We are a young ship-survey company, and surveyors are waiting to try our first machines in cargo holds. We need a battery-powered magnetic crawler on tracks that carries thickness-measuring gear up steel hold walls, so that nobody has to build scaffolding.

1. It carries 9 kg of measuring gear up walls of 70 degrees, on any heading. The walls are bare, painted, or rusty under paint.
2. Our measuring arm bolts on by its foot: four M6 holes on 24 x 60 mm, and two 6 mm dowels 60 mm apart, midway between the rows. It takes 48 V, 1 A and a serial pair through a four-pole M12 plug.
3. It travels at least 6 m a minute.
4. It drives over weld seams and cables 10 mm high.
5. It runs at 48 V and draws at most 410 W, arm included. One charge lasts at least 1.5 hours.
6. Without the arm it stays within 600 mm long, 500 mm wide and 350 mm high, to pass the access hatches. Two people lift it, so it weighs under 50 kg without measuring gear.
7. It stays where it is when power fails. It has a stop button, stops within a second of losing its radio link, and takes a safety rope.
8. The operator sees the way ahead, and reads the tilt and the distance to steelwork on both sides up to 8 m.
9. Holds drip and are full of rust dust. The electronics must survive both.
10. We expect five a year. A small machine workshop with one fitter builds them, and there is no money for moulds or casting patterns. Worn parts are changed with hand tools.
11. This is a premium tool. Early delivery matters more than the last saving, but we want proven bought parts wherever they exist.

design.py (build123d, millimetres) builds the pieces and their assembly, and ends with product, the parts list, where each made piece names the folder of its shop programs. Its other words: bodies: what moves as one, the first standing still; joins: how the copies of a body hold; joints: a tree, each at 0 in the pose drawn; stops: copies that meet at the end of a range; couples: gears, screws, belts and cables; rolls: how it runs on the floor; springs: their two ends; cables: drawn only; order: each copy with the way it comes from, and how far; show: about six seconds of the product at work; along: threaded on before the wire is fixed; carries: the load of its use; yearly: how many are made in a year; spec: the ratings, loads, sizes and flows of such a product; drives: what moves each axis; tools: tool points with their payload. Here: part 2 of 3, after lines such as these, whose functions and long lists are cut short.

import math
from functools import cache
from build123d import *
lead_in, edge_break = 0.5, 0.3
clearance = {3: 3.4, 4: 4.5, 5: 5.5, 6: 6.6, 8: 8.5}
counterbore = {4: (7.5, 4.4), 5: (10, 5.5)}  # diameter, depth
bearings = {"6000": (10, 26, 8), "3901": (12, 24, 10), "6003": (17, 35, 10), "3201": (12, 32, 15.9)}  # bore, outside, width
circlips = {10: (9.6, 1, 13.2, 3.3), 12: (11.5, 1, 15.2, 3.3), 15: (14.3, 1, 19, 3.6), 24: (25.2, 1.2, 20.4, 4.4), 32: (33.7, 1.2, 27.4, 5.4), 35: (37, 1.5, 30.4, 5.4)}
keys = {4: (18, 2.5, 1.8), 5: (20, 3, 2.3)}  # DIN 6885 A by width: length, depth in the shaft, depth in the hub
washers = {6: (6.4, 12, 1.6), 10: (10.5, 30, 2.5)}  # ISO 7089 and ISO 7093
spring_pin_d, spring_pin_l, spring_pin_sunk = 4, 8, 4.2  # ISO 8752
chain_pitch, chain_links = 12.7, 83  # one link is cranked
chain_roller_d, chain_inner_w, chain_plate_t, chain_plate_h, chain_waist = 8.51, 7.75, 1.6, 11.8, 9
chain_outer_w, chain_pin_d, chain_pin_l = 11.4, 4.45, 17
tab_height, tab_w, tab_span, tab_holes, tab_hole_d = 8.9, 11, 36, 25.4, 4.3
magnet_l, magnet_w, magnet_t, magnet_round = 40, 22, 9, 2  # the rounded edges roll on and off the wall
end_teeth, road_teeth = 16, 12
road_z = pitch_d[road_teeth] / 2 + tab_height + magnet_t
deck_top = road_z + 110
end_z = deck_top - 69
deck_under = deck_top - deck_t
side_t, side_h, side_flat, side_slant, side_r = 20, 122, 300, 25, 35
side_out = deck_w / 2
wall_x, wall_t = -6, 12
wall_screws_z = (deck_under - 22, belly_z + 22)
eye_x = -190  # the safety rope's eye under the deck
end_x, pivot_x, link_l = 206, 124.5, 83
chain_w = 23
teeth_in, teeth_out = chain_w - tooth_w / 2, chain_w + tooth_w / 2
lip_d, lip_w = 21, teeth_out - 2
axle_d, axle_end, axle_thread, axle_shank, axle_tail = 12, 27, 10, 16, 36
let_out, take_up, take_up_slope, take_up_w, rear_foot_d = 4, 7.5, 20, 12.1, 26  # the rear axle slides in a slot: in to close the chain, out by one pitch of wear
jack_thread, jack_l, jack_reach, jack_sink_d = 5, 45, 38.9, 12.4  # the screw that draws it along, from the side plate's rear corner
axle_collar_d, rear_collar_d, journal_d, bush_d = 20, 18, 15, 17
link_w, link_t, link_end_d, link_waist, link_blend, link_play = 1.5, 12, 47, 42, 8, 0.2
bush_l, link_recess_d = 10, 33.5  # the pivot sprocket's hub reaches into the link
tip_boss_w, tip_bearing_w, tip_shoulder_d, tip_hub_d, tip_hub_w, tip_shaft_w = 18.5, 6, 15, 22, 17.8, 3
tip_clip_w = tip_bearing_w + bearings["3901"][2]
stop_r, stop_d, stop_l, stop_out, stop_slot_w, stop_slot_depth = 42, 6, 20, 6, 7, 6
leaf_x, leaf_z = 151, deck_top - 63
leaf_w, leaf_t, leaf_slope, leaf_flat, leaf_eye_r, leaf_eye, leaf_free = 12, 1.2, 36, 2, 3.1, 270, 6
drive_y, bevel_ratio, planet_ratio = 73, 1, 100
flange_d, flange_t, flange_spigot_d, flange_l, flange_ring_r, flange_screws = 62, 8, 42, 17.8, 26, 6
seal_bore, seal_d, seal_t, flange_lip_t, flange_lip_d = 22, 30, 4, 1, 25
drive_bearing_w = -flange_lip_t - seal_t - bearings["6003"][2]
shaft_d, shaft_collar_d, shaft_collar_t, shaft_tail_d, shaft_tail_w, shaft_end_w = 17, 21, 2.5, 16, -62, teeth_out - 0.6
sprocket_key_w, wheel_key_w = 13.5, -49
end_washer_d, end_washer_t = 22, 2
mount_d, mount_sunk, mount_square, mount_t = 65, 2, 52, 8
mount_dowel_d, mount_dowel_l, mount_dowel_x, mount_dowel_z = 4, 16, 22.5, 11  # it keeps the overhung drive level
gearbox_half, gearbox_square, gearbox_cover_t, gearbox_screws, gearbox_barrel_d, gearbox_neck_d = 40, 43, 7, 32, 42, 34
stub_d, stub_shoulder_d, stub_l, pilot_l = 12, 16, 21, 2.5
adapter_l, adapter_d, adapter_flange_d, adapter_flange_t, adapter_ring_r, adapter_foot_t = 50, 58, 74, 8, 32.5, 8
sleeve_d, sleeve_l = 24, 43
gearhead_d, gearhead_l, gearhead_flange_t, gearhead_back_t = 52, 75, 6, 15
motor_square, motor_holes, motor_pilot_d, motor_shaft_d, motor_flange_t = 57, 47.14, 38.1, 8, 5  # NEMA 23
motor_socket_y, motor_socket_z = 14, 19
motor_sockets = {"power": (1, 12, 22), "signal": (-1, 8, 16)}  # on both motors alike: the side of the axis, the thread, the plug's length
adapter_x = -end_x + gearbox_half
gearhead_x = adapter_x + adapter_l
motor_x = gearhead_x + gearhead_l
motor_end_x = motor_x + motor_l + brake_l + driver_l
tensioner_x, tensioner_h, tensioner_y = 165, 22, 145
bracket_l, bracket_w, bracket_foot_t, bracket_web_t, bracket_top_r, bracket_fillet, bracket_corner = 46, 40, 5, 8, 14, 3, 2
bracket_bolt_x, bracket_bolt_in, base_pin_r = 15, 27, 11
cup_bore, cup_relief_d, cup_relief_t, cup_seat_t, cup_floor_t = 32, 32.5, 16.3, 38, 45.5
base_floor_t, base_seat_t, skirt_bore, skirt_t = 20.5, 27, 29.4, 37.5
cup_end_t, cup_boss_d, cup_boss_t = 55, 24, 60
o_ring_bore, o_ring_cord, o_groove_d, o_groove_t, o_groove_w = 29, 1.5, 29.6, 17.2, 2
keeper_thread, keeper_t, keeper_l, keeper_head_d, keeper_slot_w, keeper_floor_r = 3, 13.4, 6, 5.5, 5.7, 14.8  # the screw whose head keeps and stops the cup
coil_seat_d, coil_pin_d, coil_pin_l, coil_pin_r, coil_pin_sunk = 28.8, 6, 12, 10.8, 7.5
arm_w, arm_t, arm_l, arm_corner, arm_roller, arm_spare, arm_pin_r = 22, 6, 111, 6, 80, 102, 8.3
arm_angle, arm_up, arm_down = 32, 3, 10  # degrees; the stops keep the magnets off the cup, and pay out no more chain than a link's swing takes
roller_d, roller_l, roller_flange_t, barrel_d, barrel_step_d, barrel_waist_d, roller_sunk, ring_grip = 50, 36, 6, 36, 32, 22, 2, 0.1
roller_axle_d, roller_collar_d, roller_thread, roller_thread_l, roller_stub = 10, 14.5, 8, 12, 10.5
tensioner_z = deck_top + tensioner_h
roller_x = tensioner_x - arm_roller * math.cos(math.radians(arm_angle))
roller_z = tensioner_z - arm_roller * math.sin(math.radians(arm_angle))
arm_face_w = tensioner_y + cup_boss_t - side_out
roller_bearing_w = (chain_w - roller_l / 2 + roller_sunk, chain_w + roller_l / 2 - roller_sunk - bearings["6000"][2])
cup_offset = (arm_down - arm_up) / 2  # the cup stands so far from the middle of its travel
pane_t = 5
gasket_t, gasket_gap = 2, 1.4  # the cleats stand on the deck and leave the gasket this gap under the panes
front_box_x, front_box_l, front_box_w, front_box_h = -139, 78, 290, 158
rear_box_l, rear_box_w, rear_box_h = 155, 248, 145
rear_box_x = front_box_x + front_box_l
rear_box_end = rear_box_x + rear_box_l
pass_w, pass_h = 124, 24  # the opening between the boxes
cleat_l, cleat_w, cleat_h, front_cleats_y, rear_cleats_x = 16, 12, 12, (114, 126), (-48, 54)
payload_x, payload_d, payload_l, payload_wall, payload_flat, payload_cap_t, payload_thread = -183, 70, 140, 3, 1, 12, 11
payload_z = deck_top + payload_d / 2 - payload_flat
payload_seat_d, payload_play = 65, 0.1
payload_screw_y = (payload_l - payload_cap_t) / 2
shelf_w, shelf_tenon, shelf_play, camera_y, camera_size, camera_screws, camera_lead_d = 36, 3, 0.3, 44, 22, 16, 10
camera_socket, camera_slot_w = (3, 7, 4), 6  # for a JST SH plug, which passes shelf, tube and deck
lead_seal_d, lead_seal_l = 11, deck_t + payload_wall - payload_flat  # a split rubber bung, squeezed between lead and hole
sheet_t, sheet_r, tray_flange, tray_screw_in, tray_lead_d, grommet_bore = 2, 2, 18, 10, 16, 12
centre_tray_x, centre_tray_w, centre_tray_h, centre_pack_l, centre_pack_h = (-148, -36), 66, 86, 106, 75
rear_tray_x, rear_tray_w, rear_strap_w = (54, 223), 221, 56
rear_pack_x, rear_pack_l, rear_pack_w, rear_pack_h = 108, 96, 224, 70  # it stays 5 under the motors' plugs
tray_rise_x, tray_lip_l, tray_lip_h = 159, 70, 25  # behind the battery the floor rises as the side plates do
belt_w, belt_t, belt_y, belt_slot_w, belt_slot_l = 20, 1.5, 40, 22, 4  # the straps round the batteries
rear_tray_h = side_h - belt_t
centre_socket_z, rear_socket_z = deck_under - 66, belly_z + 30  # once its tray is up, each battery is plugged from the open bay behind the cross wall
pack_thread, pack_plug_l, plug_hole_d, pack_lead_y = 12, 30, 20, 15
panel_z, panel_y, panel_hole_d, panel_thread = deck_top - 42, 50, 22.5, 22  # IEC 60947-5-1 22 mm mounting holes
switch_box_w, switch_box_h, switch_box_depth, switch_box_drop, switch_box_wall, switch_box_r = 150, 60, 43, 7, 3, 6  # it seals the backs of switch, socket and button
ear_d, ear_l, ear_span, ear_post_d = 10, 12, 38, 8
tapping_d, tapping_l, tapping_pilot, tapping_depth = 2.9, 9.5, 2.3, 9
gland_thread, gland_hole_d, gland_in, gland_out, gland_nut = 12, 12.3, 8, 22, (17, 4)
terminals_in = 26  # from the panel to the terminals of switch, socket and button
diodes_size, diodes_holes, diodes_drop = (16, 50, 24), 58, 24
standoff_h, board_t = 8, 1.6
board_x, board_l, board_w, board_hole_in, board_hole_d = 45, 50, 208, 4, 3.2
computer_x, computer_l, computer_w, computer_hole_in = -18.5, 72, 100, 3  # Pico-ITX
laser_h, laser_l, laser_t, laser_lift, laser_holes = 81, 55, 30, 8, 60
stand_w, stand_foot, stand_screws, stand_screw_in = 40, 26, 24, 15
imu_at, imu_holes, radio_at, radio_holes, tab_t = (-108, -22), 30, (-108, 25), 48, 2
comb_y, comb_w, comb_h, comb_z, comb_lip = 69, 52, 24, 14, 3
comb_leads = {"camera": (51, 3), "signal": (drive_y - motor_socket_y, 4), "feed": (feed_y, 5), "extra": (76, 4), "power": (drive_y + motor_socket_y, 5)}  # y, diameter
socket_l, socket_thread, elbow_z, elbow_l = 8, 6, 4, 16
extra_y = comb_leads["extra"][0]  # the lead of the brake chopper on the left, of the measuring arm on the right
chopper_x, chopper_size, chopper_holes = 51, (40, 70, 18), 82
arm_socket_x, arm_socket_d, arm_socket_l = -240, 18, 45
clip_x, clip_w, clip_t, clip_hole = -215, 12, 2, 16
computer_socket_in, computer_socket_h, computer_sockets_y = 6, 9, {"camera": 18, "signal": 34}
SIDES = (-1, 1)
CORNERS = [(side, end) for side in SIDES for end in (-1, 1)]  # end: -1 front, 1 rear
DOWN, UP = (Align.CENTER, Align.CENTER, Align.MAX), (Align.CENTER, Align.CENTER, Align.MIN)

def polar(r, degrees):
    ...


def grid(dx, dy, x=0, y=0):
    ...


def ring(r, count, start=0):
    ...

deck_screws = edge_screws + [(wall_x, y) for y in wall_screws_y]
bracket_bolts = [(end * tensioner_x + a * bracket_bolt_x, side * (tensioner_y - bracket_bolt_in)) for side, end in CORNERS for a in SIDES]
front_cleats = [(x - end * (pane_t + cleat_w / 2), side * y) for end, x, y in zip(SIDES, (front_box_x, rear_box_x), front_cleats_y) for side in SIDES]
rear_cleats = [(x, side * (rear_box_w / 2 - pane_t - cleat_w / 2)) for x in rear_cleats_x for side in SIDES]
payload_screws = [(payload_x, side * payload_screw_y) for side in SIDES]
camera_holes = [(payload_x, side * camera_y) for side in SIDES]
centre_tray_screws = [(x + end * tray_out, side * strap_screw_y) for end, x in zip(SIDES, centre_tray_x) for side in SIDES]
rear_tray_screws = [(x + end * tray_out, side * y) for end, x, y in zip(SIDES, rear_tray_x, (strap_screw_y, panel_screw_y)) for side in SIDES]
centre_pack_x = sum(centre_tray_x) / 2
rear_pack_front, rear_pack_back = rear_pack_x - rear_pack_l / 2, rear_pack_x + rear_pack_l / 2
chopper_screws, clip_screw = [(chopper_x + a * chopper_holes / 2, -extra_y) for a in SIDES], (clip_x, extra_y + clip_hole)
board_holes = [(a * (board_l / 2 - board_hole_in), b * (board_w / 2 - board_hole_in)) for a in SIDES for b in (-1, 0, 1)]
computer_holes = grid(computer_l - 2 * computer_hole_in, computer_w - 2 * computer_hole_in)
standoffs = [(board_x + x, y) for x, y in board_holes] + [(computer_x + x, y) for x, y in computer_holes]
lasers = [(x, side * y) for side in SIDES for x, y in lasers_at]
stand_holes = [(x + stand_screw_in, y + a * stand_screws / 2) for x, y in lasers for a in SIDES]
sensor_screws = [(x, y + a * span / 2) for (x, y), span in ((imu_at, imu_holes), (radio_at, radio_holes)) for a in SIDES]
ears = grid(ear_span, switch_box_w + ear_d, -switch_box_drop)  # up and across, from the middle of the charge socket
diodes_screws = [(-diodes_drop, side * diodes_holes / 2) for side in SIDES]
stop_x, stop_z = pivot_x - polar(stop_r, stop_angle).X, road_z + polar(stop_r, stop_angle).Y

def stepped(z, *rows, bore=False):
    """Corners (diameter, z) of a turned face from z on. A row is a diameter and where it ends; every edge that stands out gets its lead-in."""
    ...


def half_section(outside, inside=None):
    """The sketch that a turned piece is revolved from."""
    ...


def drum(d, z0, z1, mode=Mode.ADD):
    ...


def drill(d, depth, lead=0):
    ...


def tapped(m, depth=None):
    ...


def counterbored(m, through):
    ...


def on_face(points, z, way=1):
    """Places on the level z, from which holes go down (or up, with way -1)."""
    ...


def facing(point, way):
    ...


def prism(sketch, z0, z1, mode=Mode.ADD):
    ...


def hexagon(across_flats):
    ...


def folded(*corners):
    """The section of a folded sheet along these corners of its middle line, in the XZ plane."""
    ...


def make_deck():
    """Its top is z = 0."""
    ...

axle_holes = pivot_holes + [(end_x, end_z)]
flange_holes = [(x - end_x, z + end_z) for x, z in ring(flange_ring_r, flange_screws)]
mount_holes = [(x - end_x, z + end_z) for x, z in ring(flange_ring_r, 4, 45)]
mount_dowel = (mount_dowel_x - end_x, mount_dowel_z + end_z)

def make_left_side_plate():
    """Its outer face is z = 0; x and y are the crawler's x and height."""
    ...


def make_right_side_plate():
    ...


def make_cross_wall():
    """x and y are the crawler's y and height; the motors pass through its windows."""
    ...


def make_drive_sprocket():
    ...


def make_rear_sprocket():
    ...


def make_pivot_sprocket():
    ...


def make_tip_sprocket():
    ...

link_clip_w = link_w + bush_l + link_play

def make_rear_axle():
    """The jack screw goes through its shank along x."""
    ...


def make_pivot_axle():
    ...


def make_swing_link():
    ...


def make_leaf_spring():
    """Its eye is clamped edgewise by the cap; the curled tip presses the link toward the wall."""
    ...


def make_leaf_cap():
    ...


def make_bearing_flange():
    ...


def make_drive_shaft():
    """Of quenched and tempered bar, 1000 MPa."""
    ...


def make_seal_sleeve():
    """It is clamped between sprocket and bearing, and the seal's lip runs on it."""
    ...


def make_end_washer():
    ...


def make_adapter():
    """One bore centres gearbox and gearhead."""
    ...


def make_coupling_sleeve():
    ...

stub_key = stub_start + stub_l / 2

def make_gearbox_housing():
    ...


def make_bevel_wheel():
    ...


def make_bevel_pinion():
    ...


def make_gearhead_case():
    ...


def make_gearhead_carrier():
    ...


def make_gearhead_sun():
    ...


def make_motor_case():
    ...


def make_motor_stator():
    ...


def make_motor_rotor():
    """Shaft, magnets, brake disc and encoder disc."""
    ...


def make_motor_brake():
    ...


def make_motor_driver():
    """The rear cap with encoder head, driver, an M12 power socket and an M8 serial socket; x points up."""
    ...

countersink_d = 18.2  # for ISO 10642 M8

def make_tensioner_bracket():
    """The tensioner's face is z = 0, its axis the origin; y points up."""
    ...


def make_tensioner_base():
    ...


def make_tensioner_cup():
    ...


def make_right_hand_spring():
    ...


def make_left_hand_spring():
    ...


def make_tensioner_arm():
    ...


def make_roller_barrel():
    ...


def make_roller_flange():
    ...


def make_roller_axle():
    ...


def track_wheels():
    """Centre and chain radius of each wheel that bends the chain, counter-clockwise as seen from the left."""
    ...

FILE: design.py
@cache
def chain_pins():
    """Every pin's centre (x, height), from the middle of the flat run on."""
    wheels = track_wheels()
    normals = [math.degrees(math.atan2((b - a).Y, (b - a).X) - math.acos((ra - rb) / (b - a).length)) for (a, ra), (b, rb) in zip(wheels, wheels[1:] + wheels[:1])]
    fine = [(0, road_z - wheels[0][1])]
    for (centre, r), before, after in zip(wheels, normals[-1:] + normals, normals):
        fine += [tuple(centre + polar(r, before + (after - before) % 360 * k / 200))[:2] for k in range(201)]
    fine = [complex(*p) for p in fine + fine[:2]]

    def walk(pitch):
        pins, k = [fine[0] + pitch / 2], 1
        while len(pins) <= chain_links:
            while abs(fine[k] - pins[-1]) < pitch:
                k += 1
            way = (fine[k] - fine[k - 1]) / abs(fine[k] - fine[k - 1])
            off = (pins[-1] - fine[k - 1]) / way
            pins.append(fine[k - 1] + way * (off.real + math.sqrt(pitch**2 - off.imag**2)))
        return pins

    pitch = chain_pitch
    for _ in range(5):
        pitch -= (walk(pitch)[-1].real - pitch / 2) / chain_links
    return [Vector(p.real, p.imag) for p in walk(pitch)[:-1]]


def link_places():
    """Each link's middle in the chain's plane; its y points out of the loop."""
    pins = chain_pins()
    return [Location(Plane((a + b) / 2, x_dir=a - b, z_dir=(0, 0, 1))) for a, b in zip(pins, pins[1:] + pins[:1])]


cranked = chain_links // 2
outer_links = [k for k in range(chain_links) if k != cranked and (k if k < cranked else k + 1) % 2 == 0]


def chain_plate(ends=SIDES):
    with BuildSketch() as plate:
        with Locations(*[(end * chain_pitch / 2, 0) for end in ends]):
            Circle(chain_plate_h / 2)
        with Locations((sum(ends) * 2, 0)):
            Rectangle(chain_pitch - 4 * abs(sum(ends)), chain_waist)
    return plate.sketch


def make_chain():
    narrow, wide = [(w / 2, w / 2 + chain_plate_t) for w in (chain_inner_w, chain_outer_w)]
    with BuildPart() as inner:
        prism(chain_plate(), *narrow)
        mirror(about=Plane.XY)
    with BuildPart() as crank:
        prism(chain_plate([1]), *narrow)
        prism(chain_plate([-1]), *wide)
        with Locations((0, 0, narrow[0])):
            Box(2, chain_waist, wide[1] - narrow[0], align=UP)
        mirror(about=Plane.XY)
    with BuildPart() as outer:
        prism(chain_plate(), *wide)
        with Locations((0, tab_height, wide[0])):
            Box(tab_w, tab_height, chain_plate_t, align=(Align.CENTER, Align.MAX, Align.MIN))
            Box(tab_w, chain_plate_t, tab_span / 2 - wide[0], align=(Align.CENTER, Align.MAX, Align.MIN))
        with Locations(facing((0, tab_height, tab_holes / 2), (0, 1, 0))):
            drill(tab_hole_d, chain_plate_t)
        mirror(about=Plane.XY)
    with BuildPart() as pin:
        Cylinder(chain_pin_d / 2, chain_pin_l)
        Cylinder(chain_roller_d / 2, chain_inner_w)
    with BuildPart() as chain:
        add([place * (crank if k == cranked else outer if k in outer_links else inner).part for k, place in enumerate(link_places())] + [Pos(p) * pin.part for p in chain_pins()])
    return chain.part


def make_magnet():
    """Its back is z = 0. The screws' heads bear on flat seats, and don't wedge it."""
    with BuildPart() as magnet:
        Box(magnet_w, magnet_l, magnet_t, align=UP)
        fillet(magnet.edges().filter_by(Axis.Y).group_by(Axis.Z)[-1], magnet_round)
        with on_face([(0, side * tab_holes / 2) for side in SIDES], magnet_t):
            counterbored(4, magnet_t)
    return magnet.part


def tooth_phase(x, z, teeth):
    """The direction of a gap that a roller of the chain lies in."""
    near = min(chain_pins(), key=lambda p: round((p - Vector(x, z)).length, 2))
    return math.degrees(math.atan2(near.Y - z, near.X - x))


# ================================================================ housings on the deck; a pane lies on z = 0, with its lower edge on y = 0

def pane_outline(width, height, notches=()):
    with BuildSketch() as outline:
        Rectangle(width, height, align=(Align.CENTER, Align.MIN))
        for x, w, h in notches:
            with Locations((x, 0)):
                RectangleRounded(w, 2 * h, comb_lip, mode=Mode.SUBTRACT)
    return outline.sketch


front_pane_h, rear_pane_h = front_box_h - pane_t - gasket_gap, rear_box_h - pane_t - gasket_gap
panes = {
    "front box face": (front_box_w, front_pane_h),
    "front box back": (front_box_w, front_pane_h, [(0, pass_w, pass_h)]),
    "front box end": (front_box_l - 2 * pane_t, front_pane_h),
    "front box lid": (front_box_w, front_box_l),
    "rear box face": (rear_box_w, rear_pane_h, [(0, pass_w, pass_h)]),
    "rear box back": (rear_box_w, rear_pane_h, [(side * comb_y, comb_w, comb_h) for side in SIDES]),
    "rear box end": (rear_box_l - 2 * pane_t, rear_pane_h),
    "rear box lid": (rear_box_w, rear_box_l),
}


def pane(name):
    with BuildPart() as sheet:
        prism(pane_outline(*panes[name]), 0, pane_t)
    return sheet.part


def make_front_box_face():
    return pane("front box face")


def make_front_box_back():
    return pane("front box back")


def make_front_box_end():
    return pane("front box end")


def make_front_box_lid():
    return pane("front box lid")


def make_rear_box_face():
    return pane("rear box face")


def make_rear_box_back():
    return pane("rear box back")


def make_rear_box_end():
    return pane("rear box end")


def make_rear_box_lid():
    return pane("rear box lid")


def make_hood_gasket():
    """It runs under the outer walls of both boxes, and is drawn at its free height."""
    half = [(front_box_x, front_box_w / 2), (rear_box_x, front_box_w / 2), (rear_box_x, rear_box_w / 2), (rear_box_end, rear_box_w / 2)]
    with BuildPart() as gasket:
        with BuildSketch():
            Polygon(*[(x, -y) for x, y in half], *half[::-1], align=None)
            offset(amount=-pane_t, kind=Kind.INTERSECTION, mode=Mode.SUBTRACT)
        extrude(amount=gasket_t)
    return gasket.part


def cleat_outline():
    with BuildSketch() as outline:
        Rectangle(cleat_w, cleat_l)
    return outline.sketch


def make_cleat():
    with BuildPart() as cleat:
        prism(cleat_outline(), 0, cleat_h)
        with on_face([(0, 0)], cleat_h):
            drill(4, cleat_h)
    return cleat.part


def payload_tube_profile():
    half, shoulder = payload_l / 2, payload_l / 2 - payload_cap_t
    return [(payload_d, -half), (payload_d, half)], stepped(-half, (payload_seat_d, -shoulder), (payload_d - 2 * payload_wall, shoulder), (payload_seat_d, half), bore=True)


def make_payload_tube():
    """z is its axis, x points down; each end is bored for a cap."""
    with BuildPart() as tube:
        revolve(half_section(*payload_tube_profile()), Axis.Z)
        with Locations((payload_d - payload_flat, 0)):
            Box(payload_d, payload_d, payload_l, mode=Mode.SUBTRACT)
        for d, y in ((clearance[4], payload_screw_y), (camera_lead_d, camera_y)):
            with Locations(*[facing((payload_d / 2, 0, side * y), (1, 0, 0)) for side in SIDES]):
                drill(d, 2 * payload_wall)
    return tube.part


payload_cap_d = payload_seat_d - payload_play
shelf_drop = (camera_size + pane_t) / 2
shelf_l = payload_l - 2 * (payload_cap_t - shelf_tenon) - shelf_play


def payload_cap_profile():
    return [(payload_cap_d - 2 * a, z) for a, z in ((0.2, -payload_cap_t), (0, 0.2 - payload_cap_t), (0, -edge_break), (edge_break, 0))]


def shelf_mortise():
    with BuildSketch() as mortise:
        with Locations((shelf_drop + shelf_play / 2, 0)):
            SlotCenterToCenter(shelf_w, pane_t + shelf_play, rotation=90)
    return mortise.sketch


def make_payload_cap():
    """Its outer face is z = 0, x points down."""
    with BuildPart() as cap:
        revolve(half_section(payload_cap_profile()), Axis.Z)
        prism(shelf_mortise(), -payload_cap_t, shelf_tenon - payload_cap_t, Mode.SUBTRACT)
        with Locations(facing((payload_cap_d / 2, 0, -payload_cap_t / 2), (1, 0, 0))):
            tapped(4, payload_thread)
    return cap.part


camera_screw_holes = [(a * camera_screws / 2, side * camera_y) for side in SIDES for a in SIDES]


def shelf_outline():
    with BuildSketch() as outline:
        Rectangle(shelf_w, shelf_l)
        with Locations((0, -camera_y), (0, camera_y)):
            SlotOverall(camera_lead_d, camera_slot_w, rotation=90, mode=Mode.SUBTRACT)
        with Locations(*camera_screw_holes):
            Circle(1.8, mode=Mode.SUBTRACT)
    return outline.sketch


def make_camera_shelf():
    with BuildPart() as shelf:
        prism(shelf_outline(), 0, pane_t)
    return shelf.part


# ================================================================ trays and electrics; a tray hangs under z = 0

def hat(xs, height):
    """The middle line of a tray between the inner faces xs."""
    front, rear, top, floor = xs[0] - sheet_t / 2, xs[1] + sheet_t / 2, -sheet_t / 2, sheet_t / 2 - height
    out = tray_flange + sheet_t / 2
    return [(front - out, top), (front, top), (front, floor), (rear, floor), (rear, top), (rear + out, top)]


def make_centre_tray():
    with BuildPart() as tray:
        extrude(folded(*hat(centre_tray_x, centre_tray_h)), amount=centre_tray_w / 2, both=True)
        with on_face(centre_tray_screws, 0):
            drill(clearance[4], sheet_t)
        with Locations(facing((centre_tray_x[1], 0, centre_socket_z - deck_under), (-1, 0, 0))):
            drill(plug_hole_d, sheet_t)
    return tray.part


strap_root = rear_tray_x[0] + sheet_r + 2 * sheet_t


def rear_tray_line():
    """The hat, with its lower rear corner cut back."""
    line = hat(rear_tray_x, rear_tray_h)
    rear, floor = line[3]
    return line[:3] + [(tray_rise_x, floor), (rear, floor + (rear - tray_rise_x) * math.tan(math.radians(side_slant)))] + line[4:]


def make_rear_tray():
    """Its rear wall is the switch panel, two lips hold the battery sideways, and a narrow strap passes between the motors."""
    floor, lip = sheet_t / 2 - rear_tray_h, rear_tray_w / 2 + sheet_r + sheet_t / 2
    with BuildPart() as tray:
        extrude(folded(*rear_tray_line()), amount=rear_tray_w / 2, both=True)
        lips = folded((-lip, tray_lip_h - rear_tray_h), (-lip, floor), (lip, floor), (lip, tray_lip_h - rear_tray_h))
        extrude(Pos(rear_pack_x, 0) * Rot(0, 0, 90) * lips, amount=tray_lip_l / 2, both=True)
        with Locations(*[(strap_root, side * (rear_strap_w + rear_tray_w) / 2, 0) for side in SIDES]):
            Box(rear_tray_w, rear_tray_w, side_h, align=(Align.MAX, Align.CENTER, Align.MAX), mode=Mode.SUBTRACT)
        with on_face(rear_tray_screws, 0):
            drill(clearance[4], sheet_t)
        with Locations(*[(rear_pack_back, side * belt_y, floor) for side in SIDES]):
            Box(belt_slot_l, belt_slot_w, 2 * sheet_t, align=(Align.MIN, Align.CENTER, Align.CENTER), mode=Mode.SUBTRACT)
        with Locations(*[Location((tray_rise_x, side * belt_y, floor), (0, -side_slant, 0)) for side in SIDES]):
            Box(belt_slot_l, belt_slot_w, 2 * sheet_t, align=(Align.MIN, Align.CENTER, Align.CENTER), mode=Mode.SUBTRACT)
        with Locations(facing((rear_tray_x[0], 0, rear_socket_z - deck_under), (1, 0, 0))):
            drill(plug_hole_d, sheet_t)
        with Locations(*[facing((rear_tray_x[0], side * pack_lead_y, panel_z - deck_under), (1, 0, 0)) for side in SIDES]):
            drill(tray_lead_d, sheet_t)
        with Locations(*[facing((rear_tray_x[1], y, panel_z + up - deck_under), (-1, 0, 0)) for up, y in ears]):
            drill(clearance[3], sheet_t)
        with Locations(*[facing((rear_tray_x[1], k * panel_y, panel_z - deck_under), (-1, 0, 0)) for k in (-1, 0, 1)]):
            drill(panel_hole_d, sheet_t)
    return tray.part


gland_places = ([facing((0, side * pack_lead_y, -switch_box_depth), (0, 0, -1)) for side in SIDES]
                + [facing((0, side * switch_box_w / 2, -terminals_in), (0, side, 0)) for side in SIDES])


def switch_box_outline(inset=0):
    with BuildSketch() as outline:
        with Locations((-switch_box_drop, 0)):
            RectangleRounded(switch_box_h - 2 * inset, switch_box_w - 2 * inset, switch_box_r - inset)
    return outline.sketch


def make_switch_box():
    """The panel is z = 0, and x points up. The posts on its ears leave the gasket its gap."""
    floor = switch_box_wall - switch_box_depth
    with BuildPart() as box:
        prism(switch_box_outline(), -switch_box_depth, -gasket_gap)
        fillet(box.edges().group_by(Axis.Z)[0], switch_box_wall)
        with BuildSketch(Plane.XY.offset(-ear_l)):
            with Locations(*[(a * ear_span / 2 - switch_box_drop, 0) for a in SIDES]):
                SlotCenterToCenter(switch_box_w + ear_d, ear_d, rotation=90)
        extrude(amount=ear_l - gasket_gap)
        with Locations(*ears):
            drum(ear_post_d, -gasket_gap, 0)
        with Locations(*diodes_screws):
            drum(ear_post_d, floor - ear_l, floor)
        prism(switch_box_outline(switch_box_wall), floor, 0, Mode.SUBTRACT)
        for points, z in ((ears, 0), (diodes_screws, floor)):
            with on_face(points, z):
                drill(tapping_pilot, tapping_depth)
        with Locations(*gland_places):
            drill(gland_hole_d, switch_box_wall)
    return box.part


def make_switch_box_gasket():
    """Drawn at its free height."""
    with BuildPart() as gasket:
        prism(switch_box_outline(), -gasket_t, 0)
        prism(switch_box_outline(switch_box_wall), -gasket_t, 0, Mode.SUBTRACT)
    return gasket.part


laser_mid = laser_lift + laser_h / 2
stand_h = laser_mid + laser_holes / 2 + 8


def make_laser_stand():
    """The range finder's face is x = 0."""
    with BuildPart() as stand:
        extrude(folded((stand_foot, sheet_t / 2), (-sheet_t / 2, sheet_t / 2), (-sheet_t / 2, stand_h)), amount=stand_w / 2, both=True)
        with on_face([(stand_screw_in, a * stand_screws / 2) for a in SIDES], sheet_t):
            drill(clearance[4], sheet_t)
        with Locations(*[facing((0, 0, laser_mid + a * laser_holes / 2), (1, 0, 0)) for a in SIDES]):
            drill(clearance[4], sheet_t)
    return stand.part


def make_power_board():
    with BuildPart() as board:
        Box(board_l, board_w, board_t, align=UP)
        with on_face(board_holes, board_t):
            drill(board_hole_d, board_t)
    return board.part


def pack(length, width, height, x, socket):
    """Its socket has sleeves, not pins, so that nothing live can be touched."""
    with BuildPart() as battery:
        with BuildSketch():
            with Locations((x, 0)):
                RectangleRounded(length, width, 6)
        extrude(amount=height)
        chamfer(battery.edges().group_by(Axis.Z)[0] + battery.edges().group_by(Axis.Z)[-1], 2)
        with Locations(socket):
            drill(pack_thread, socket_l)
    return battery.part


centre_pack_z, rear_pack_z = deck_under - centre_tray_h + sheet_t, deck_under - rear_tray_h + sheet_t
centre_socket = facing((centre_pack_x + centre_pack_l / 2, 0, centre_socket_z - centre_pack_z), (1, 0, 0))
rear_socket = facing((rear_pack_front, 0, rear_socket_z - rear_pack_z), (-1, 0, 0))


def make_centre_pack():
    return pack(centre_pack_l, centre_tray_w, centre_pack_h, centre_pack_x, centre_socket)


def make_rear_pack():
    return pack(rear_pack_l, rear_pack_w, rear_pack_h, rear_pack_x, rear_socket)


def make_strap(span, height):
    """Drawn tight round a battery and the floor under it; that floor's underside is z = 0."""
    with BuildPart() as strap:
        with BuildSketch(Plane.XZ):
            with Locations((0, (height + sheet_t) / 2)):
                RectangleRounded(span + 2 * belt_t, height + sheet_t + 2 * belt_t, belt_t)
                Rectangle(span, height + sheet_t, mode=Mode.SUBTRACT)
        extrude(amount=belt_w / 2, both=True)
    return strap.part


def make_computer():
    """Board, heat sink and a row of sockets on each long edge."""
    with BuildPart() as computer:
        Box(computer_l, computer_w, board_t, align=UP)
        with on_face(computer_holes, board_t):
            drill(board_hole_d, board_t)
        with Locations((0, 0, board_t)):
            Box(40, 50, 4, align=UP)
            with GridLocations(0, 6, 1, 9):
                Box(40, 1.5, 14, align=UP)
            edge = computer_l / 2 - computer_socket_in
            with Locations((edge, 0), *[(edge, side * y) for side in SIDES for y in computer_sockets_y.values()], (-edge, imu_at[1]), (-edge, radio_at[1])):
                Box(10, 12, computer_socket_h, align=UP)
    return computer.part


def make_range_finder():
    """It is screwed on by z = 0 and looks along +y."""
    with BuildPart() as laser:
        with BuildSketch():
            RectangleRounded(laser_h, laser_l, 5)
        extrude(amount=laser_t)
        drum(8, laser_t, laser_t + socket_l)
        with Locations(*[facing((a * 12, laser_l / 2, laser_t / 2), (0, 1, 0)) for a in SIDES]):
            drill(20, 1.5)
        with on_face([(a * laser_holes / 2, 0) for a in SIDES], 0, -1):
            drill(4, 10)
    return laser.part


def tabbed_case(length, width, height, holes, m=3):
    with BuildPart() as case:
        with BuildSketch():
            RectangleRounded(length, width, 3)
        extrude(amount=height)
        with BuildSketch():
            SlotCenterToCenter(holes, 2 * m + 1, rotation=90)
        extrude(amount=tab_t)
        with on_face([(0, a * holes / 2) for a in SIDES], tab_t):
            drill(clearance[m], tab_t)
    return case.part


def make_attitude_unit():
    return tabbed_case(44, 24, 14, imu_holes)


def make_brake_chopper():
    """The deck is its heat sink."""
    return tabbed_case(*chopper_size, chopper_holes, 4)


def make_diode_module():
    return tabbed_case(*diodes_size, diodes_holes)


def make_radio():
    with BuildPart() as radio:
        add(tabbed_case(44, 40, 16, radio_holes))
        with Locations((-12, 0)):
            drum(6, 16, 55)
    return radio.part


def make_camera():
    with BuildPart() as camera:
        Box(camera_size, camera_size, camera_size, align=UP)
        with Locations(facing((-camera_size / 2, 0, camera_size / 2), (-1, 0, 0))):
            drum(14, 0, 14)
            drum(10, 13, 14, Mode.SUBTRACT)
        with on_face([(a * camera_screws / 2, 0) for a in SIDES], 0, -1):
            drill(3, 7)
        Box(*camera_socket, align=UP, mode=Mode.SUBTRACT)
    return camera.part


panel_body_l = 36


def panel_part(head):
    """The panel's outer face is z = 0."""
    with BuildPart() as part:
        revolve(half_section([(20, -panel_body_l), (20, -12), (panel_thread, -12), (panel_thread, 0), (29, 0), (29, 4), *head]), Axis.Z)
    return part.part


def make_stop_button():
    return panel_part([(20, 4), (20, 16), (40, 16), (40, 23), (30, 28)])


def make_main_switch():
    with BuildPart() as switch:
        add(panel_part([(22, 4), (22, 10)]))
        with Locations((0, 0, 10)):
            Box(22, 6, 12, align=UP)
    return switch.part


def make_charge_socket():
    """With its cap on."""
    return panel_part([(24, 4), (24, 6), (27, 6), (27, 14), (25, 15)])


def make_cable_comb():
    """A split rubber insert; the wall lies from z = 0 to pane_t, and x is measured from the comb's middle."""
    with BuildPart() as comb:
        for more, z0, z1 in ((0, 0, pane_t), (comb_lip, -comb_lip, 0), (comb_lip, pane_t, pane_t + comb_lip)):
            with BuildSketch(Plane.XY.offset(z0)):
                RectangleRounded(comb_w + 2 * more, 2 * (comb_h + more), comb_lip + more)
                Rectangle(2 * comb_w, 2 * comb_h, align=(Align.CENTER, Align.MAX), mode=Mode.SUBTRACT)
            extrude(amount=z1 - z0)
        for y, d in comb_leads.values():
            with on_face([(y - comb_y, comb_z - gasket_gap)], pane_t + comb_lip):
                drill(d, pane_t + 2 * comb_lip)
    return comb.part


def make_grommet():
    """The sheet lies from z = 0 to sheet_t."""
    lip, rim = 2, tray_lead_d + 3
    with BuildPart() as grommet:
        revolve(half_section([(rim, -lip), (rim, 0), (tray_lead_d, 0), (tray_lead_d, sheet_t), (rim, sheet_t), (rim, sheet_t + lip)], [(grommet_bore, -lip), (grommet_bore, sheet_t + lip)]), Axis.Z)
    return grommet.part


@cache
def make_motor_plug(lead):
    """IEC 61076-2 M12 or M8; the socket's end is z = 0."""
    _, size, length = motor_sockets[lead]
    with BuildPart() as plug:
        revolve(half_section([(size + 3, -socket_thread), (size + 3, 4), (size + 1, 4), (size - 1, length)]), Axis.Z)
        drum(size, -socket_thread, 0, Mode.SUBTRACT)
    return plug.part


def make_laser_plug():
    """IEC 61076-2 M8, angled; the lead leaves along -y."""
    with BuildPart() as plug:
        drum(11, -socket_thread, 2 * elbow_z)
        drum(8, -socket_thread, 0, Mode.SUBTRACT)
        with Locations(facing((0, 0, elbow_z), (0, -1, 0))):
            drum(7, 0, elbow_l)
    return plug.part


def make_battery_plug():
    """IEC 61076-2 M12; the socket's mouth is z = 0."""
    with BuildPart() as plug:
        revolve(half_section([(pack_thread, -socket_thread), (pack_thread, 0), (16, 0), (16, pack_plug_l - 8), (10, pack_plug_l)]), Axis.Z)
    return plug.part


def make_cable_gland():
    """EN 62444 M12, closed on its lead; the wall's outer face is z = 0."""
    with BuildPart() as gland:
        revolve(half_section([(gland_thread, -gland_in), (gland_thread, 5.5), (16.8, 5.5), (16.8, 16), (12, gland_out)]), Axis.Z)
        prism(hexagon(15), 0, 3.5)
        drum(comb_leads["feed"][1], -gland_in, gland_out, Mode.SUBTRACT)
    return gland.part


def make_arm_socket():
    """IEC 61076-2 M12, with its cap on; the cap's face is z = 0."""
    with BuildPart() as socket:
        revolve(half_section([(13, 0), (15, 1), (15, 12), (arm_socket_d, 12), (arm_socket_d, arm_socket_l - 8), (9, arm_socket_l)]), Axis.Z)
    return socket.part


def make_socket_clip():
    """Its foot lies on z = 0, with the screw's hole at the origin."""
    r = arm_socket_d / 2 + clip_t
    with BuildPart() as clip:
        with BuildSketch(Plane.YZ):
            with Locations((clip_hole, r)):
                Circle(r)
                Circle(arm_socket_d / 2, mode=Mode.SUBTRACT)
            with Locations((clip_hole, 0)):
                Rectangle(clip_hole + clip_w / 2, clip_t, align=(Align.MAX, Align.MIN))
        extrude(amount=clip_w / 2, both=True)
        drum(clearance[4], 0, clip_t, Mode.SUBTRACT)
    return clip.part


def make_rope_eye():
    """DIN 580 M8; the shank points to -z."""
    with BuildPart() as eye:
        drum(8, -13, 0)
        drum(20, 0, 6)
        with Locations(facing((0, 0, 18), (0, 1, 0))):
            Torus(14, 4)
    return eye.part


# ================================================================ standard parts

def shank(m, length, top=0):
    return [(m * 0.8, -length), (m, 0.1 * m - length), (m, top)]


def hex_socket(key, top, depth):
    prism(hexagon(key), top - depth, top, Mode.SUBTRACT)


@cache
def make_cap_screw(m, length):
    head, key = {3: (5.5, 2.5), 4: (7, 3), 5: (8.5, 4), 6: (10, 5)}[m]
    with BuildPart() as screw:
        revolve(half_section(shank(m, length) + [(head, 0), (head, 0.9 * m), (head - 0.2 * m, m)]), Axis.Z)
        hex_socket(key, m, 0.55 * m)
    return screw.part


@cache
def make_button_screw(m, length):
    head, key = {3: (5.7, 2), 4: (7.6, 2.5)}[m]
    with BuildPart() as screw:
        revolve(half_section(shank(m, length) + [(head, 0), (head, 0.08 * m), (0.85 * head, 0.3 * m), (0.5 * head, 0.55 * m)]), Axis.Z)
        hex_socket(key, 0.55 * m, 0.33 * m)
    return screw.part


@cache
def make_countersunk_screw(m, length):
    with BuildPart() as screw:
        revolve(half_section(shank(m, length, -0.62 * m) + [(2.24 * m, 0)]), Axis.Z)
        hex_socket({5: 3, 8: 5}[m], 0, 0.44 * m)
    return screw.part


def make_tapping_screw():
    with BuildPart() as screw:
        revolve(half_section([(0.6, -tapping_l), (tapping_d, 2.3 - tapping_l), (tapping_d, 0), (5.5, 0), (5.5, 1.4), (3.6, 2.4)]), Axis.Z)
        with Locations((0, 0, 2.4)), PolarLocations(0, 2, angular_range=180):
            Box(3, 0.7, 1.5, align=DOWN, mode=Mode.SUBTRACT)
    return screw.part


def hex_head(flats, height):
    with BuildPart() as head:
        prism(hexagon(flats), 0, height)
        revolve(half_section([(flats, 0), (1.2 * flats, 0.08 * flats), (1.2 * flats, height - 0.08 * flats), (flats, height)]), Axis.Z, mode=Mode.INTERSECT)
    return head.part


@cache
def make_hex_bolt(m, length):
    with BuildPart() as bolt:
        add(hex_head(*{6: (10, 4), 8: (13, 5.3)}[m]))
        revolve(half_section(shank(m, length)), Axis.Z)
    return bolt.part


@cache
def make_lock_nut(m):
    flats, thread, height = {4: (7, 3.2, 5), 8: (13, 6.8, 9.2), 10: (16, 8.4, 11.4)}[m]
    with BuildPart() as nut:
        add(make_nut(m, flats, thread))
        drum(0.9 * flats, thread, height)
        drum(m, 0, height, Mode.SUBTRACT)
    return nut.part


@cache
def make_nut(m, flats, height):
    with BuildPart() as nut:
        if m > 4:
            add(hex_head(flats, height))
        else:
            prism(hexagon(flats), 0, height)
        drum(m, 0, height, Mode.SUBTRACT)
    return nut.part


@cache
def make_ring(bore, outside, length, lead=0):
    """A washer, bush, seal or pin, standing on z = 0."""
    with BuildPart() as part:
        drum(outside, 0, length)
        if bore:
            drum(bore, 0, length, Mode.SUBTRACT)
        if lead:
            chamfer(part.edges().filter_by(GeomType.CIRCLE), lead)
    return part.part


def make_inner_ring(name):
    bore, outside, width = bearings[name]
    return make_ring(bore, bore + 0.32 * (outside - bore), width, edge_break)


@cache
def make_outer_ring(name):
    """With its two seals, which lie a little under the faces."""
    bore, outside, width = bearings[name]
    with BuildPart() as part:
        add(make_ring(bore + 0.72 * (outside - bore), outside, width, edge_break))
        with Locations((0, 0, edge_break)):
            add(make_ring(bore + 0.32 * (outside - bore) + 0.6, outside - 1, width - 2 * edge_break))
    return part.part

@cache
def make_circlip(size):
    seat, t, edge, lug = circlips[size]
    r, gap = (seat + math.copysign(lug, edge - seat)) / 2, size / 6
    with BuildPart() as clip:
        with BuildSketch():
            Circle(max(seat, edge) / 2)
            Circle(min(seat, edge) / 2, mode=Mode.SUBTRACT)
            with Locations(*[polar(r, a * math.degrees(math.asin((gap + 0.8 * lug) / 2 / r))) for a in SIDES]):
                Circle(lug / 2 - 0.02)
                Circle(lug / 4, mode=Mode.SUBTRACT)
            Rectangle(size, gap, align=(Align.MIN, Align.CENTER), mode=Mode.SUBTRACT)
        extrude(amount=t)
    return clip.part


@cache
def make_key(width):
    with BuildPart() as key:
        with BuildSketch(Plane.YZ):
            SlotOverall(keys[width][0], width, rotation=90)
        extrude(amount=width)
    return key.part


def make_o_ring():
    """As stretched into its groove, with its cord drawn unsqueezed."""
    with BuildPart() as seal:
        Torus((o_ring_bore + o_ring_cord) / 2 + 0.15, o_ring_cord / 2)
    return seal.part


def make_standoff():
    with BuildPart() as standoff:
        prism(hexagon(5.5), 0, standoff_h)
        drum(3, -6, 0)
        drum(3, 2, standoff_h, Mode.SUBTRACT)
    return standoff.part


# ================================================================ places

def station(side, x, z, w=0, turn=0):
    """On a cross axis, w outside the side plate: z points outward, x is turned from the rear upward."""
    way = polar(1, turn)
    return Location(Plane((x, side * (side_out + w), z), (way.X, 0, way.Y), (0, side, 0)))


def lift(z, way=1):
    return Location((0, 0, z), (90 - 90 * way, 0, 0))


def drive_at(side, w=0):
    return station(side, -end_x, end_z, w, tooth_phase(-end_x, end_z, end_teeth))


def rear_at(side, w=0):
    return station(side, end_x, end_z, w, tooth_phase(end_x, end_z, end_teeth))


def jack_at(side):
    return station(side, end_x, end_z, 0, -take_up_slope)


def road_at(side, x, w=0):
    return station(side, x, road_z, w, tooth_phase(x, road_z, road_teeth))


def pivot_at(side, end, w=0):
    return road_at(side, end * pivot_x, w)


def tip_at(side, end, w=0):
    return road_at(side, end * (pivot_x - link_l), w)


def train_at(side, x):
    """On a motor's axis: z points to the rear, x up."""
    return Location(Plane((x, side * drive_y, end_z), (0, 0, 1), (1, 0, 0)))


def motor_plug_at(side, lead):
    return train_at(side, motor_end_x + socket_l) * Pos(motor_socket_z, -motor_sockets[lead][0] * motor_socket_y)


def base_at(side, end, t=0, turn=0):
    return station(side, end * tensioner_x, tensioner_z, tensioner_y + t - side_out, -90 - end * turn)


def cup_at(side, end, t=0):
    return base_at(side, end, t, cup_offset)


def arm_at(side, end, t=cup_boss_t):
    return base_at(side, end, t, 90 - arm_angle)


def roller_at(side, end, w=0):
    return station(side, end * roller_x, roller_z, w)


def leaf_at(side, end):
    return Location(Plane((end * leaf_x, side * (side_out + washers[6][2] + leaf_w / 2), leaf_z), (-end, 0, 0), (0, end, 0)))


def chain_at(side):
    return Location(Plane.XZ.offset(-side * (side_out + chain_w)))


def upright(x, y, way):
    """A pane that stands on the gasket, thick toward way."""
    return Location(Plane((x, y, deck_top + gasket_gap), Vector(0, 0, 1).cross(Vector(*way)), way))


def payload_at(side, y=0):
    return Location(Plane((payload_x, side * y, payload_z), (0, 0, -1), (0, side, 0)))


def laser_at(x, y):
    return Location(Plane((x, y, deck_top + laser_mid), (0, 0, -math.copysign(1, y)), (1, 0, 0)))


def panel_at(k):
    return Location(Plane((rear_tray_x[1] + sheet_t, k * panel_y, panel_z), (0, 0, 1), (1, 0, 0)))


def hanging(x, y, z):
    return Location((x, y, z), (180, 0, 0))


switch_box_at = panel_at(0) * lift(-sheet_t)
diodes_at = switch_box_at * Pos(-diodes_drop, 0, switch_box_wall - switch_box_depth)
pack_plugs = [Pos(0, 0, centre_pack_z) * centre_socket, Pos(0, 0, rear_pack_z) * rear_socket]
tab_plane = Location(Plane((0, tab_height, 0), (1, 0, 0), (0, 1, 0)))
magnets = [chain_at(side) * place * tab_plane for side in SIDES for k, place in enumerate(link_places()) if k in outer_links]
magnet_screws = [place * Pos(0, a * tab_holes / 2) for place in magnets for a in SIDES]
right_handed = [(side, end) for side, end in CORNERS if side * end > 0]
left_handed = [(side, end) for side, end in CORNERS if side * end < 0]
board_z = deck_top + standoff_h
shelf_z = payload_z - shelf_drop - pane_t / 2
mount_w = mount_sunk - side_t

if __name__ == "__main__":
    left_plate, chain, magnet = make_left_side_plate(), make_chain(), make_magnet()
    rear_axle, pivot_axle, link, leaf, leaf_cap = make_rear_axle(), make_pivot_axle(), make_swing_link(), make_leaf_spring(), make_leaf_cap()
    drive_sprocket, rear_sprocket, pivot_sprocket, tip_sprocket = make_drive_sprocket(), make_rear_sprocket(), make_pivot_sprocket(), make_tip_sprocket()
    flange, shaft, end_washer, adapter, sleeve = make_bearing_flange(), make_drive_shaft(), make_end_washer(), make_adapter(), make_coupling_sleeve()
    seal_sleeve, rear_strap = make_seal_sleeve(), make_strap(rear_pack_l, rear_pack_h)
    housing, wheel, pinion = make_gearbox_housing(), make_bevel_wheel(), make_bevel_pinion()
    gearhead, carrier, sun = make_gearhead_case(), make_gearhead_carrier(), make_gearhead_sun()
    motor, stator, rotor, brake, driver = make_motor_case(), make_motor_stator(), make_motor_rotor(), make_motor_brake(), make_motor_driver()
    bracket, base, cup, arm, right_spring, left_spring = make_tensioner_bracket(), make_tensioner_base(), make_tensioner_cup(), make_tensioner_arm(), make_right_hand_spring(), make_left_hand_spring()
    barrel, roller_flange, roller_axle, keeper, o_ring = make_roller_barrel(), make_roller_flange(), make_roller_axle(), make_cap_screw(keeper_thread, keeper_l), make_o_ring()
    front_end, rear_end, cleat, comb = make_front_box_end(), make_rear_box_end(), make_cleat(), make_cable_comb()
    payload_cap, camera, stand, laser, standoff = make_payload_cap(), make_camera(), make_laser_stand(), make_range_finder(), make_standoff()
    laser_plug, spring_pin, coil_pin = make_laser_plug(), make_ring(2.4, spring_pin_d, spring_pin_l), make_ring(0, coil_pin_d, coil_pin_l, lead_in)
    battery_plug, grommet, gland, tapping_screw = make_battery_plug(), make_grommet(), make_cable_gland(), make_tapping_screw()
    pivot_bearing_w, rear_bearing_w = lip_w - bearings["3901"][2], lip_w - bearings["3201"][2]
    assembly = Compound(children=[
        Pos(0, 0, deck_top) * make_deck(),  # Deck-1
        station(-1, 0, 0) * left_plate,  # Left side plate-1
        station(1, 0, 0) * make_right_side_plate(),  # Right side plate-1
        Location(Plane.YZ.offset(wall_x + wall_t / 2)) * make_cross_wall(),  # Cross wall-1
        *[Pos(x, y, deck_top - counterbore[5][1]) * make_cap_screw(5, 20) for x, y in deck_screws],  # Deck screw
        *[station(side, wall_x, z, -counterbore[5][1]) * make_cap_screw(5, 25) for side in SIDES for z in wall_screws_z],  # Wall screw
        hanging(eye_x, 0, deck_under) * make_rope_eye(),  # Rope eye-1

        *[pivot_at(*c) * pivot_axle for c in CORNERS],  # Pivot axle
        *[jack_at(side) * rear_axle for side in SIDES],  # Rear axle
        *[jack_at(side) * facing((jack_reach - jack_sink_d / 2 + 1.12 * jack_thread, 0, -side_t / 2), (1, 0, 0)) * make_countersunk_screw(jack_thread, jack_l) for side in SIDES],  # Jack screw
        *[station(side, x, z) * lift(-side_t, -1) * make_ring(*washers[10]) for side in SIDES for x, z in axle_holes],  # Axle washer
        *[station(side, x, z) * lift(-side_t - washers[10][2], -1) * make_lock_nut(10) for side in SIDES for x, z in axle_holes],  # Axle nut
        *[station(side, end * stop_x, stop_z, stop_out - stop_l) * make_ring(0, stop_d, stop_l, lead_in) for side, end in CORNERS],  # Stop pin
        *[station(side, end * pivot_x, road_z, 0, 90 + 90 * end) * link for side, end in CORNERS],  # Swing link
        *[pivot_at(*c, link_w) * make_ring(journal_d, bush_d, bush_l, edge_break) for c in CORNERS],  # Link bush
        *[pivot_at(*c, link_clip_w) * make_circlip(journal_d) for c in CORNERS],  # Link circlip
        *[pivot_at(*c) * pivot_sprocket for c in CORNERS],  # Pivot sprocket
        *[tip_at(*c) * tip_sprocket for c in CORNERS],  # Tip sprocket
        *[at(*c, w) * make_inner_ring("3901") for at, w in ((pivot_at, pivot_bearing_w), (tip_at, tip_bearing_w)) for c in CORNERS],  # Road bearing inner
        *[at(*c, w) * make_outer_ring("3901") for at, w in ((pivot_at, pivot_bearing_w), (tip_at, tip_bearing_w)) for c in CORNERS],  # Road bearing outer
        *[pivot_at(*c) * lift(pivot_bearing_w, -1) * make_circlip(24) for c in CORNERS],  # Road bore circlip
        *[tip_at(*c, tip_clip_w) * make_circlip(24) for c in CORNERS],  # Road bore circlip
        *[pivot_at(*c, lip_w) * make_circlip(axle_d) for c in CORNERS],  # Axle circlip
        *[tip_at(*c) * lift(tip_bearing_w, -1) * make_circlip(axle_d) for c in CORNERS],  # Axle circlip
        *[rear_at(side, lip_w) * make_circlip(axle_d) for side in SIDES],  # Axle circlip
        *[rear_at(side) * rear_sprocket for side in SIDES],  # Rear sprocket
        *[rear_at(side, rear_bearing_w) * make_inner_ring("3201") for side in SIDES],  # Rear bearing inner
        *[rear_at(side, rear_bearing_w) * make_outer_ring("3201") for side in SIDES],  # Rear bearing outer
        *[rear_at(side) * lift(rear_bearing_w, -1) * make_circlip(32) for side in SIDES],  # Rear bore circlip
        *[leaf_at(*c) * leaf for c in CORNERS],  # Leaf spring
        *[station(side, end * leaf_x, leaf_z) * make_ring(*washers[6]) for side, end in CORNERS],  # Leaf washer
        *[station(side, end * leaf_x, leaf_z, washers[6][2] + leaf_w, -90) * leaf_cap for side, end in CORNERS],  # Leaf cap
        *[station(side, end * leaf_x, leaf_z) * lift(-side_t, -1) * make_cap_screw(6, 40) for side, end in CORNERS],  # Leaf screw

        *[station(side, -end_x, end_z, drive_y - side_out) * housing for side in SIDES],  # Gearbox housing
        *[drive_at(side, drive_y - side_out) * wheel for side in SIDES],  # Bevel wheel
        *[train_at(side, -end_x) * pinion for side in SIDES],  # Bevel pinion
        *[station(side, *mount_dowel, -flange_t - edge_break - mount_dowel_l) * make_ring(0, mount_dowel_d, mount_dowel_l, 0.4) for side in SIDES],  # Gearbox dowel
        *[station(side, x, z, -flange_t - counterbore[4][1]) * make_cap_screw(4, 20) for side in SIDES for x, z in mount_holes],  # Gearbox screw
        *[station(side, x, z) * lift(mount_w - mount_t, -1) * make_lock_nut(4) for side in SIDES for x, z in mount_holes],  # Gearbox nut
        *[train_at(side, adapter_x) * adapter for side in SIDES],  # Adapter
        *[train_at(side, adapter_x + adapter_foot_t) * Pos(x, y) * make_cap_screw(4, 16) for side in SIDES for x, y in grid(gearbox_screws, gearbox_screws)],  # Adapter screw
        *[train_at(side, adapter_x + (adapter_l - sleeve_l) / 2) * sleeve for side in SIDES],  # Coupling sleeve
        *[train_at(side, x) * Pos(stub_d / 2 - keys[4][1], 0) * make_key(4) for side in SIDES for x in (adapter_x + stub_key, gearhead_x - stub_key)],  # Coupling key
        *[train_at(side, gearhead_x) * gearhead for side in SIDES],  # Gearhead case
        *[train_at(side, gearhead_x) * carrier for side in SIDES],  # Gearhead carrier
        *[train_at(side, gearhead_x) * sun for side in SIDES],  # Gearhead sun
        *[train_at(side, gearhead_x + gearhead_flange_t) * Pos(x, y) * make_cap_screw(4, 12) for side in SIDES for x, y in ring(adapter_ring_r, 4)],  # Gearhead screw
        *[train_at(side, motor_x) * motor for side in SIDES],  # Motor case
        *[train_at(side, motor_x) * stator for side in SIDES],  # Motor stator
        *[train_at(side, motor_x) * rotor for side in SIDES],  # Motor rotor
        *[train_at(side, motor_x) * brake for side in SIDES],  # Motor brake
        *[train_at(side, motor_x) * driver for side in SIDES],  # Motor driver
        *[train_at(side, motor_x + motor_flange_t) * Pos(x, y) * make_cap_screw(4, 12) for side in SIDES for x, y in grid(motor_holes, motor_holes)],  # Motor screw
        *[motor_plug_at(side, "power") * make_motor_plug("power") for side in SIDES],  # Motor plug
        *[motor_plug_at(side, "signal") * make_motor_plug("signal") for side in SIDES],  # Serial plug
        *[station(side, -end_x, end_z) * flange for side in SIDES],  # Bearing flange
        *[station(side, x, z) * make_cap_screw(4, 16) for side in SIDES for x, z in flange_holes],  # Flange screw
        *[drive_at(side, -flange_lip_t - seal_t) * make_ring(seal_bore, seal_d, seal_t, edge_break) for side in SIDES],  # Shaft seal
        *[drive_at(side, drive_bearing_w) * make_inner_ring("6003") for side in SIDES],  # Drive bearing inner
        *[drive_at(side, drive_bearing_w) * make_outer_ring("6003") for side in SIDES],  # Drive bearing outer
        *[drive_at(side) * lift(drive_bearing_w, -1) * make_circlip(35) for side in SIDES],  # Flange circlip
        *[drive_at(side) * shaft for side in SIDES],  # Drive shaft
        *[drive_at(side, w) * Pos(d / 2 - keys[5][1], 0) * make_key(5) for side in SIDES for d, w in ((shaft_tail_d, wheel_key_w), (shaft_d, sprocket_key_w))],  # Drive key
        *[drive_at(side) * seal_sleeve for side in SIDES],  # Seal sleeve
        *[drive_at(side) * drive_sprocket for side in SIDES],  # Drive sprocket
        *[drive_at(side, teeth_out) * end_washer for side in SIDES],  # End washer
        *[drive_at(side, teeth_out + end_washer_t) * make_hex_bolt(6, 12) for side in SIDES],  # End screw

        *[station(side, end * tensioner_x, tensioner_z, tensioner_y - side_out, 90 + 90 * side) * bracket for side, end in CORNERS],  # Tensioner bracket
        *[Pos(x, y, deck_top + bracket_foot_t) * make_hex_bolt(6, 16) for x, y in bracket_bolts],  # Bracket bolt
        *[base_at(*c) * base for c in CORNERS],  # Tensioner base
        *[base_at(*c) * lift((countersink_d - 17.92) / 2 - bracket_web_t, -1) * make_countersunk_screw(8, 20) for c in CORNERS],  # Base screw
        *[base_at(*c, -spring_pin_l / 2) * Pos(base_pin_r, 0) * spring_pin for c in CORNERS],  # Spring pin
        *[arm_at(*c, cup_boss_t - spring_pin_l / 2) * Pos(arm_pin_r, 0) * spring_pin for c in CORNERS],  # Spring pin
        *[base_at(*c, o_groove_t + o_groove_w / 2) * o_ring for c in CORNERS],  # Cup O-ring
        *[base_at(*c, base_floor_t - coil_pin_sunk) * Pos(-coil_pin_r, 0) * coil_pin for c in CORNERS],  # Base pin
        *[base_at(*c) * right_spring for c in right_handed],  # Right-hand spring
        *[base_at(*c) * left_spring for c in left_handed],  # Left-hand spring
        *[cup_at(*c) * cup for c in CORNERS],  # Tensioner cup
        *[cup_at(*c, cup_floor_t + coil_pin_sunk - coil_pin_l) * Pos(coil_pin_r, 0) * coil_pin for c in CORNERS],  # Cup pin
        *[base_at(*c) * facing((keeper_floor_r, 0, keeper_t), (1, 0, 0)) * keeper for c in CORNERS],  # Keeper screw
        *[arm_at(*c) * arm for c in CORNERS],  # Tensioner arm
        *[arm_at(*c, cup_boss_t + arm_t) * make_hex_bolt(8, 16) for c in CORNERS],  # Arm bolt
        *[roller_at(*c) * roller_axle for c in CORNERS],  # Roller axle
        *[roller_at(*c, arm_face_w + arm_t) * make_lock_nut(roller_thread) for c in CORNERS],  # Roller nut
        *[roller_at(*c, chain_w) * barrel for c in CORNERS],  # Roller barrel
        *[roller_at(*c, chain_w) * lift(a * (roller_l / 2 - roller_flange_t), a) * roller_flange for c in CORNERS for a in SIDES],  # Roller flange
        *[roller_at(*c, w) * make_inner_ring("6000") for c in CORNERS for w in roller_bearing_w],  # Roller bearing inner
        *[roller_at(*c, w) * make_outer_ring("6000") for c in CORNERS for w in roller_bearing_w],  # Roller bearing outer
        *[roller_at(*c) * lift(roller_bearing_w[0], -1) * make_circlip(roller_axle_d) for c in CORNERS],  # Roller circlip

        *[chain_at(side) * chain for side in SIDES],  # Chain
        *[place * magnet for place in magnets],  # Magnet
        *[place * lift(magnet_t - counterbore[4][1]) * make_cap_screw(4, 10) for place in magnet_screws],  # Magnet screw
        *[place * lift(-chain_plate_t, -1) * make_nut(4, 7, 3.2) for place in magnet_screws],  # Magnet nut

        Pos(0, 0, deck_top) * make_hood_gasket(),  # Hood gasket-1
        upright(front_box_x, 0, (1, 0, 0)) * make_front_box_face(),  # Front box face-1
        upright(rear_box_x, 0, (-1, 0, 0)) * make_front_box_back(),  # Front box back-1
        *[upright(front_box_x + front_box_l / 2, side * front_box_w / 2, (0, -side, 0)) * front_end for side in SIDES],  # Front box end
        Location((rear_box_x, 0, deck_top + front_box_h - pane_t), (0, 0, 90)) * make_front_box_lid(),  # Front box lid-1
        upright(rear_box_x, 0, (1, 0, 0)) * make_rear_box_face(),  # Rear box face-1
        upright(rear_box_end, 0, (-1, 0, 0)) * make_rear_box_back(),  # Rear box back-1
        *[upright(rear_box_x + rear_box_l / 2, side * rear_box_w / 2, (0, -side, 0)) * rear_end for side in SIDES],  # Rear box end
        Location((rear_box_end, 0, deck_top + rear_box_h - pane_t), (0, 0, 90)) * make_rear_box_lid(),  # Rear box lid-1
        *[Pos(x, y, deck_top) * cleat for x, y in front_cleats],  # Cleat
        *[Location((x, y, deck_top), (0, 0, 90)) * cleat for x, y in rear_cleats],  # Cleat
        *[hanging(x, y, deck_under) * make_cap_screw(4, 25) for x, y in front_cleats + rear_cleats + payload_screws],  # Housing screw
        *[upright(rear_box_end - pane_t * (side > 0), side * comb_y, (side, 0, 0)) * comb for side in SIDES],  # Cable comb
        payload_at(1) * make_payload_tube(),  # Payload tube-1
        *[payload_at(side, payload_l / 2) * payload_cap for side in SIDES],  # Payload cap
        Pos(payload_x, 0, shelf_z) * make_camera_shelf(),  # Camera shelf-1
        *[Pos(x, y, shelf_z + pane_t) * camera for x, y in camera_holes],  # Camera
        *[hanging(payload_x + x, y, shelf_z) * make_button_screw(3, 10) for x, y in camera_screw_holes],  # Camera screw
        *[Pos(x, y, deck_under) * make_ring(comb_leads["camera"][1], lead_seal_d, lead_seal_l, 2 * lead_in) for x, y in camera_holes],  # Lead seal

        *[Pos(x, y, deck_top) * standoff for x, y in standoffs],  # Standoff
        Pos(board_x, 0, board_z) * make_power_board(),  # Power board-1
        Pos(computer_x, 0, board_z) * make_computer(),  # Computer-1
        *[Pos(x, y, board_z + board_t) * make_button_screw(3, 6) for x, y in standoffs],  # Board screw
        Pos(*imu_at, deck_top) * make_attitude_unit(),  # Attitude unit-1
        Pos(*radio_at, deck_top) * make_radio(),  # Radio-1
        *[Pos(x, y, deck_top + tab_t) * make_button_screw(3, 8) for x, y in sensor_screws],  # Sensor screw
        *[Pos(x, y, deck_top) * stand for x, y in lasers],  # Laser stand
        *[laser_at(x, y) * laser for x, y in lasers],  # Range finder
        *[laser_at(x, y) * lift(laser_t + socket_l) * Rot(0, 0, -math.copysign(90, y) * (x > rear_box_x)) * laser_plug for x, y in lasers],  # Laser plug
        *[Pos(x, y, deck_top + sheet_t) * make_button_screw(4, 10) for x, y in stand_holes],  # Stand screw
        *[laser_at(x, y) * Pos(a * laser_holes / 2, 0) * lift(-sheet_t, -1) * make_button_screw(4, 10) for x, y in lasers for a in SIDES],  # Laser screw
        Pos(0, 0, deck_under) * make_centre_tray(),  # Centre tray-1
        Pos(0, 0, deck_under) * make_rear_tray(),  # Rear tray-1
        *[hanging(x, y, deck_under - sheet_t) * make_button_screw(4, 10) for x, y in centre_tray_screws + rear_tray_screws],  # Tray screw
        Pos(0, 0, centre_pack_z) * make_centre_pack(),  # Centre battery-1
        Pos(0, 0, rear_pack_z) * make_rear_pack(),  # Rear battery-1
        *[place * battery_plug for place in pack_plugs],  # Battery plug
        Location((centre_pack_x, 0, deck_under - centre_tray_h), (0, 0, 90)) * make_strap(centre_tray_w, centre_pack_h),  # Centre strap-1
        *[Pos(rear_pack_x, side * belt_y, deck_under - rear_tray_h) * rear_strap for side in SIDES],  # Rear strap
        *[facing((rear_tray_x[0], side * pack_lead_y, panel_z), (-1, 0, 0)) * grommet for side in SIDES],  # Grommet
        hanging(chopper_x, -extra_y, deck_under) * Rot(0, 0, 90) * make_brake_chopper(),  # Brake chopper-1
        *[hanging(x, y, deck_under - tab_t) * make_button_screw(4, 10) for x, y in chopper_screws],  # Chopper screw
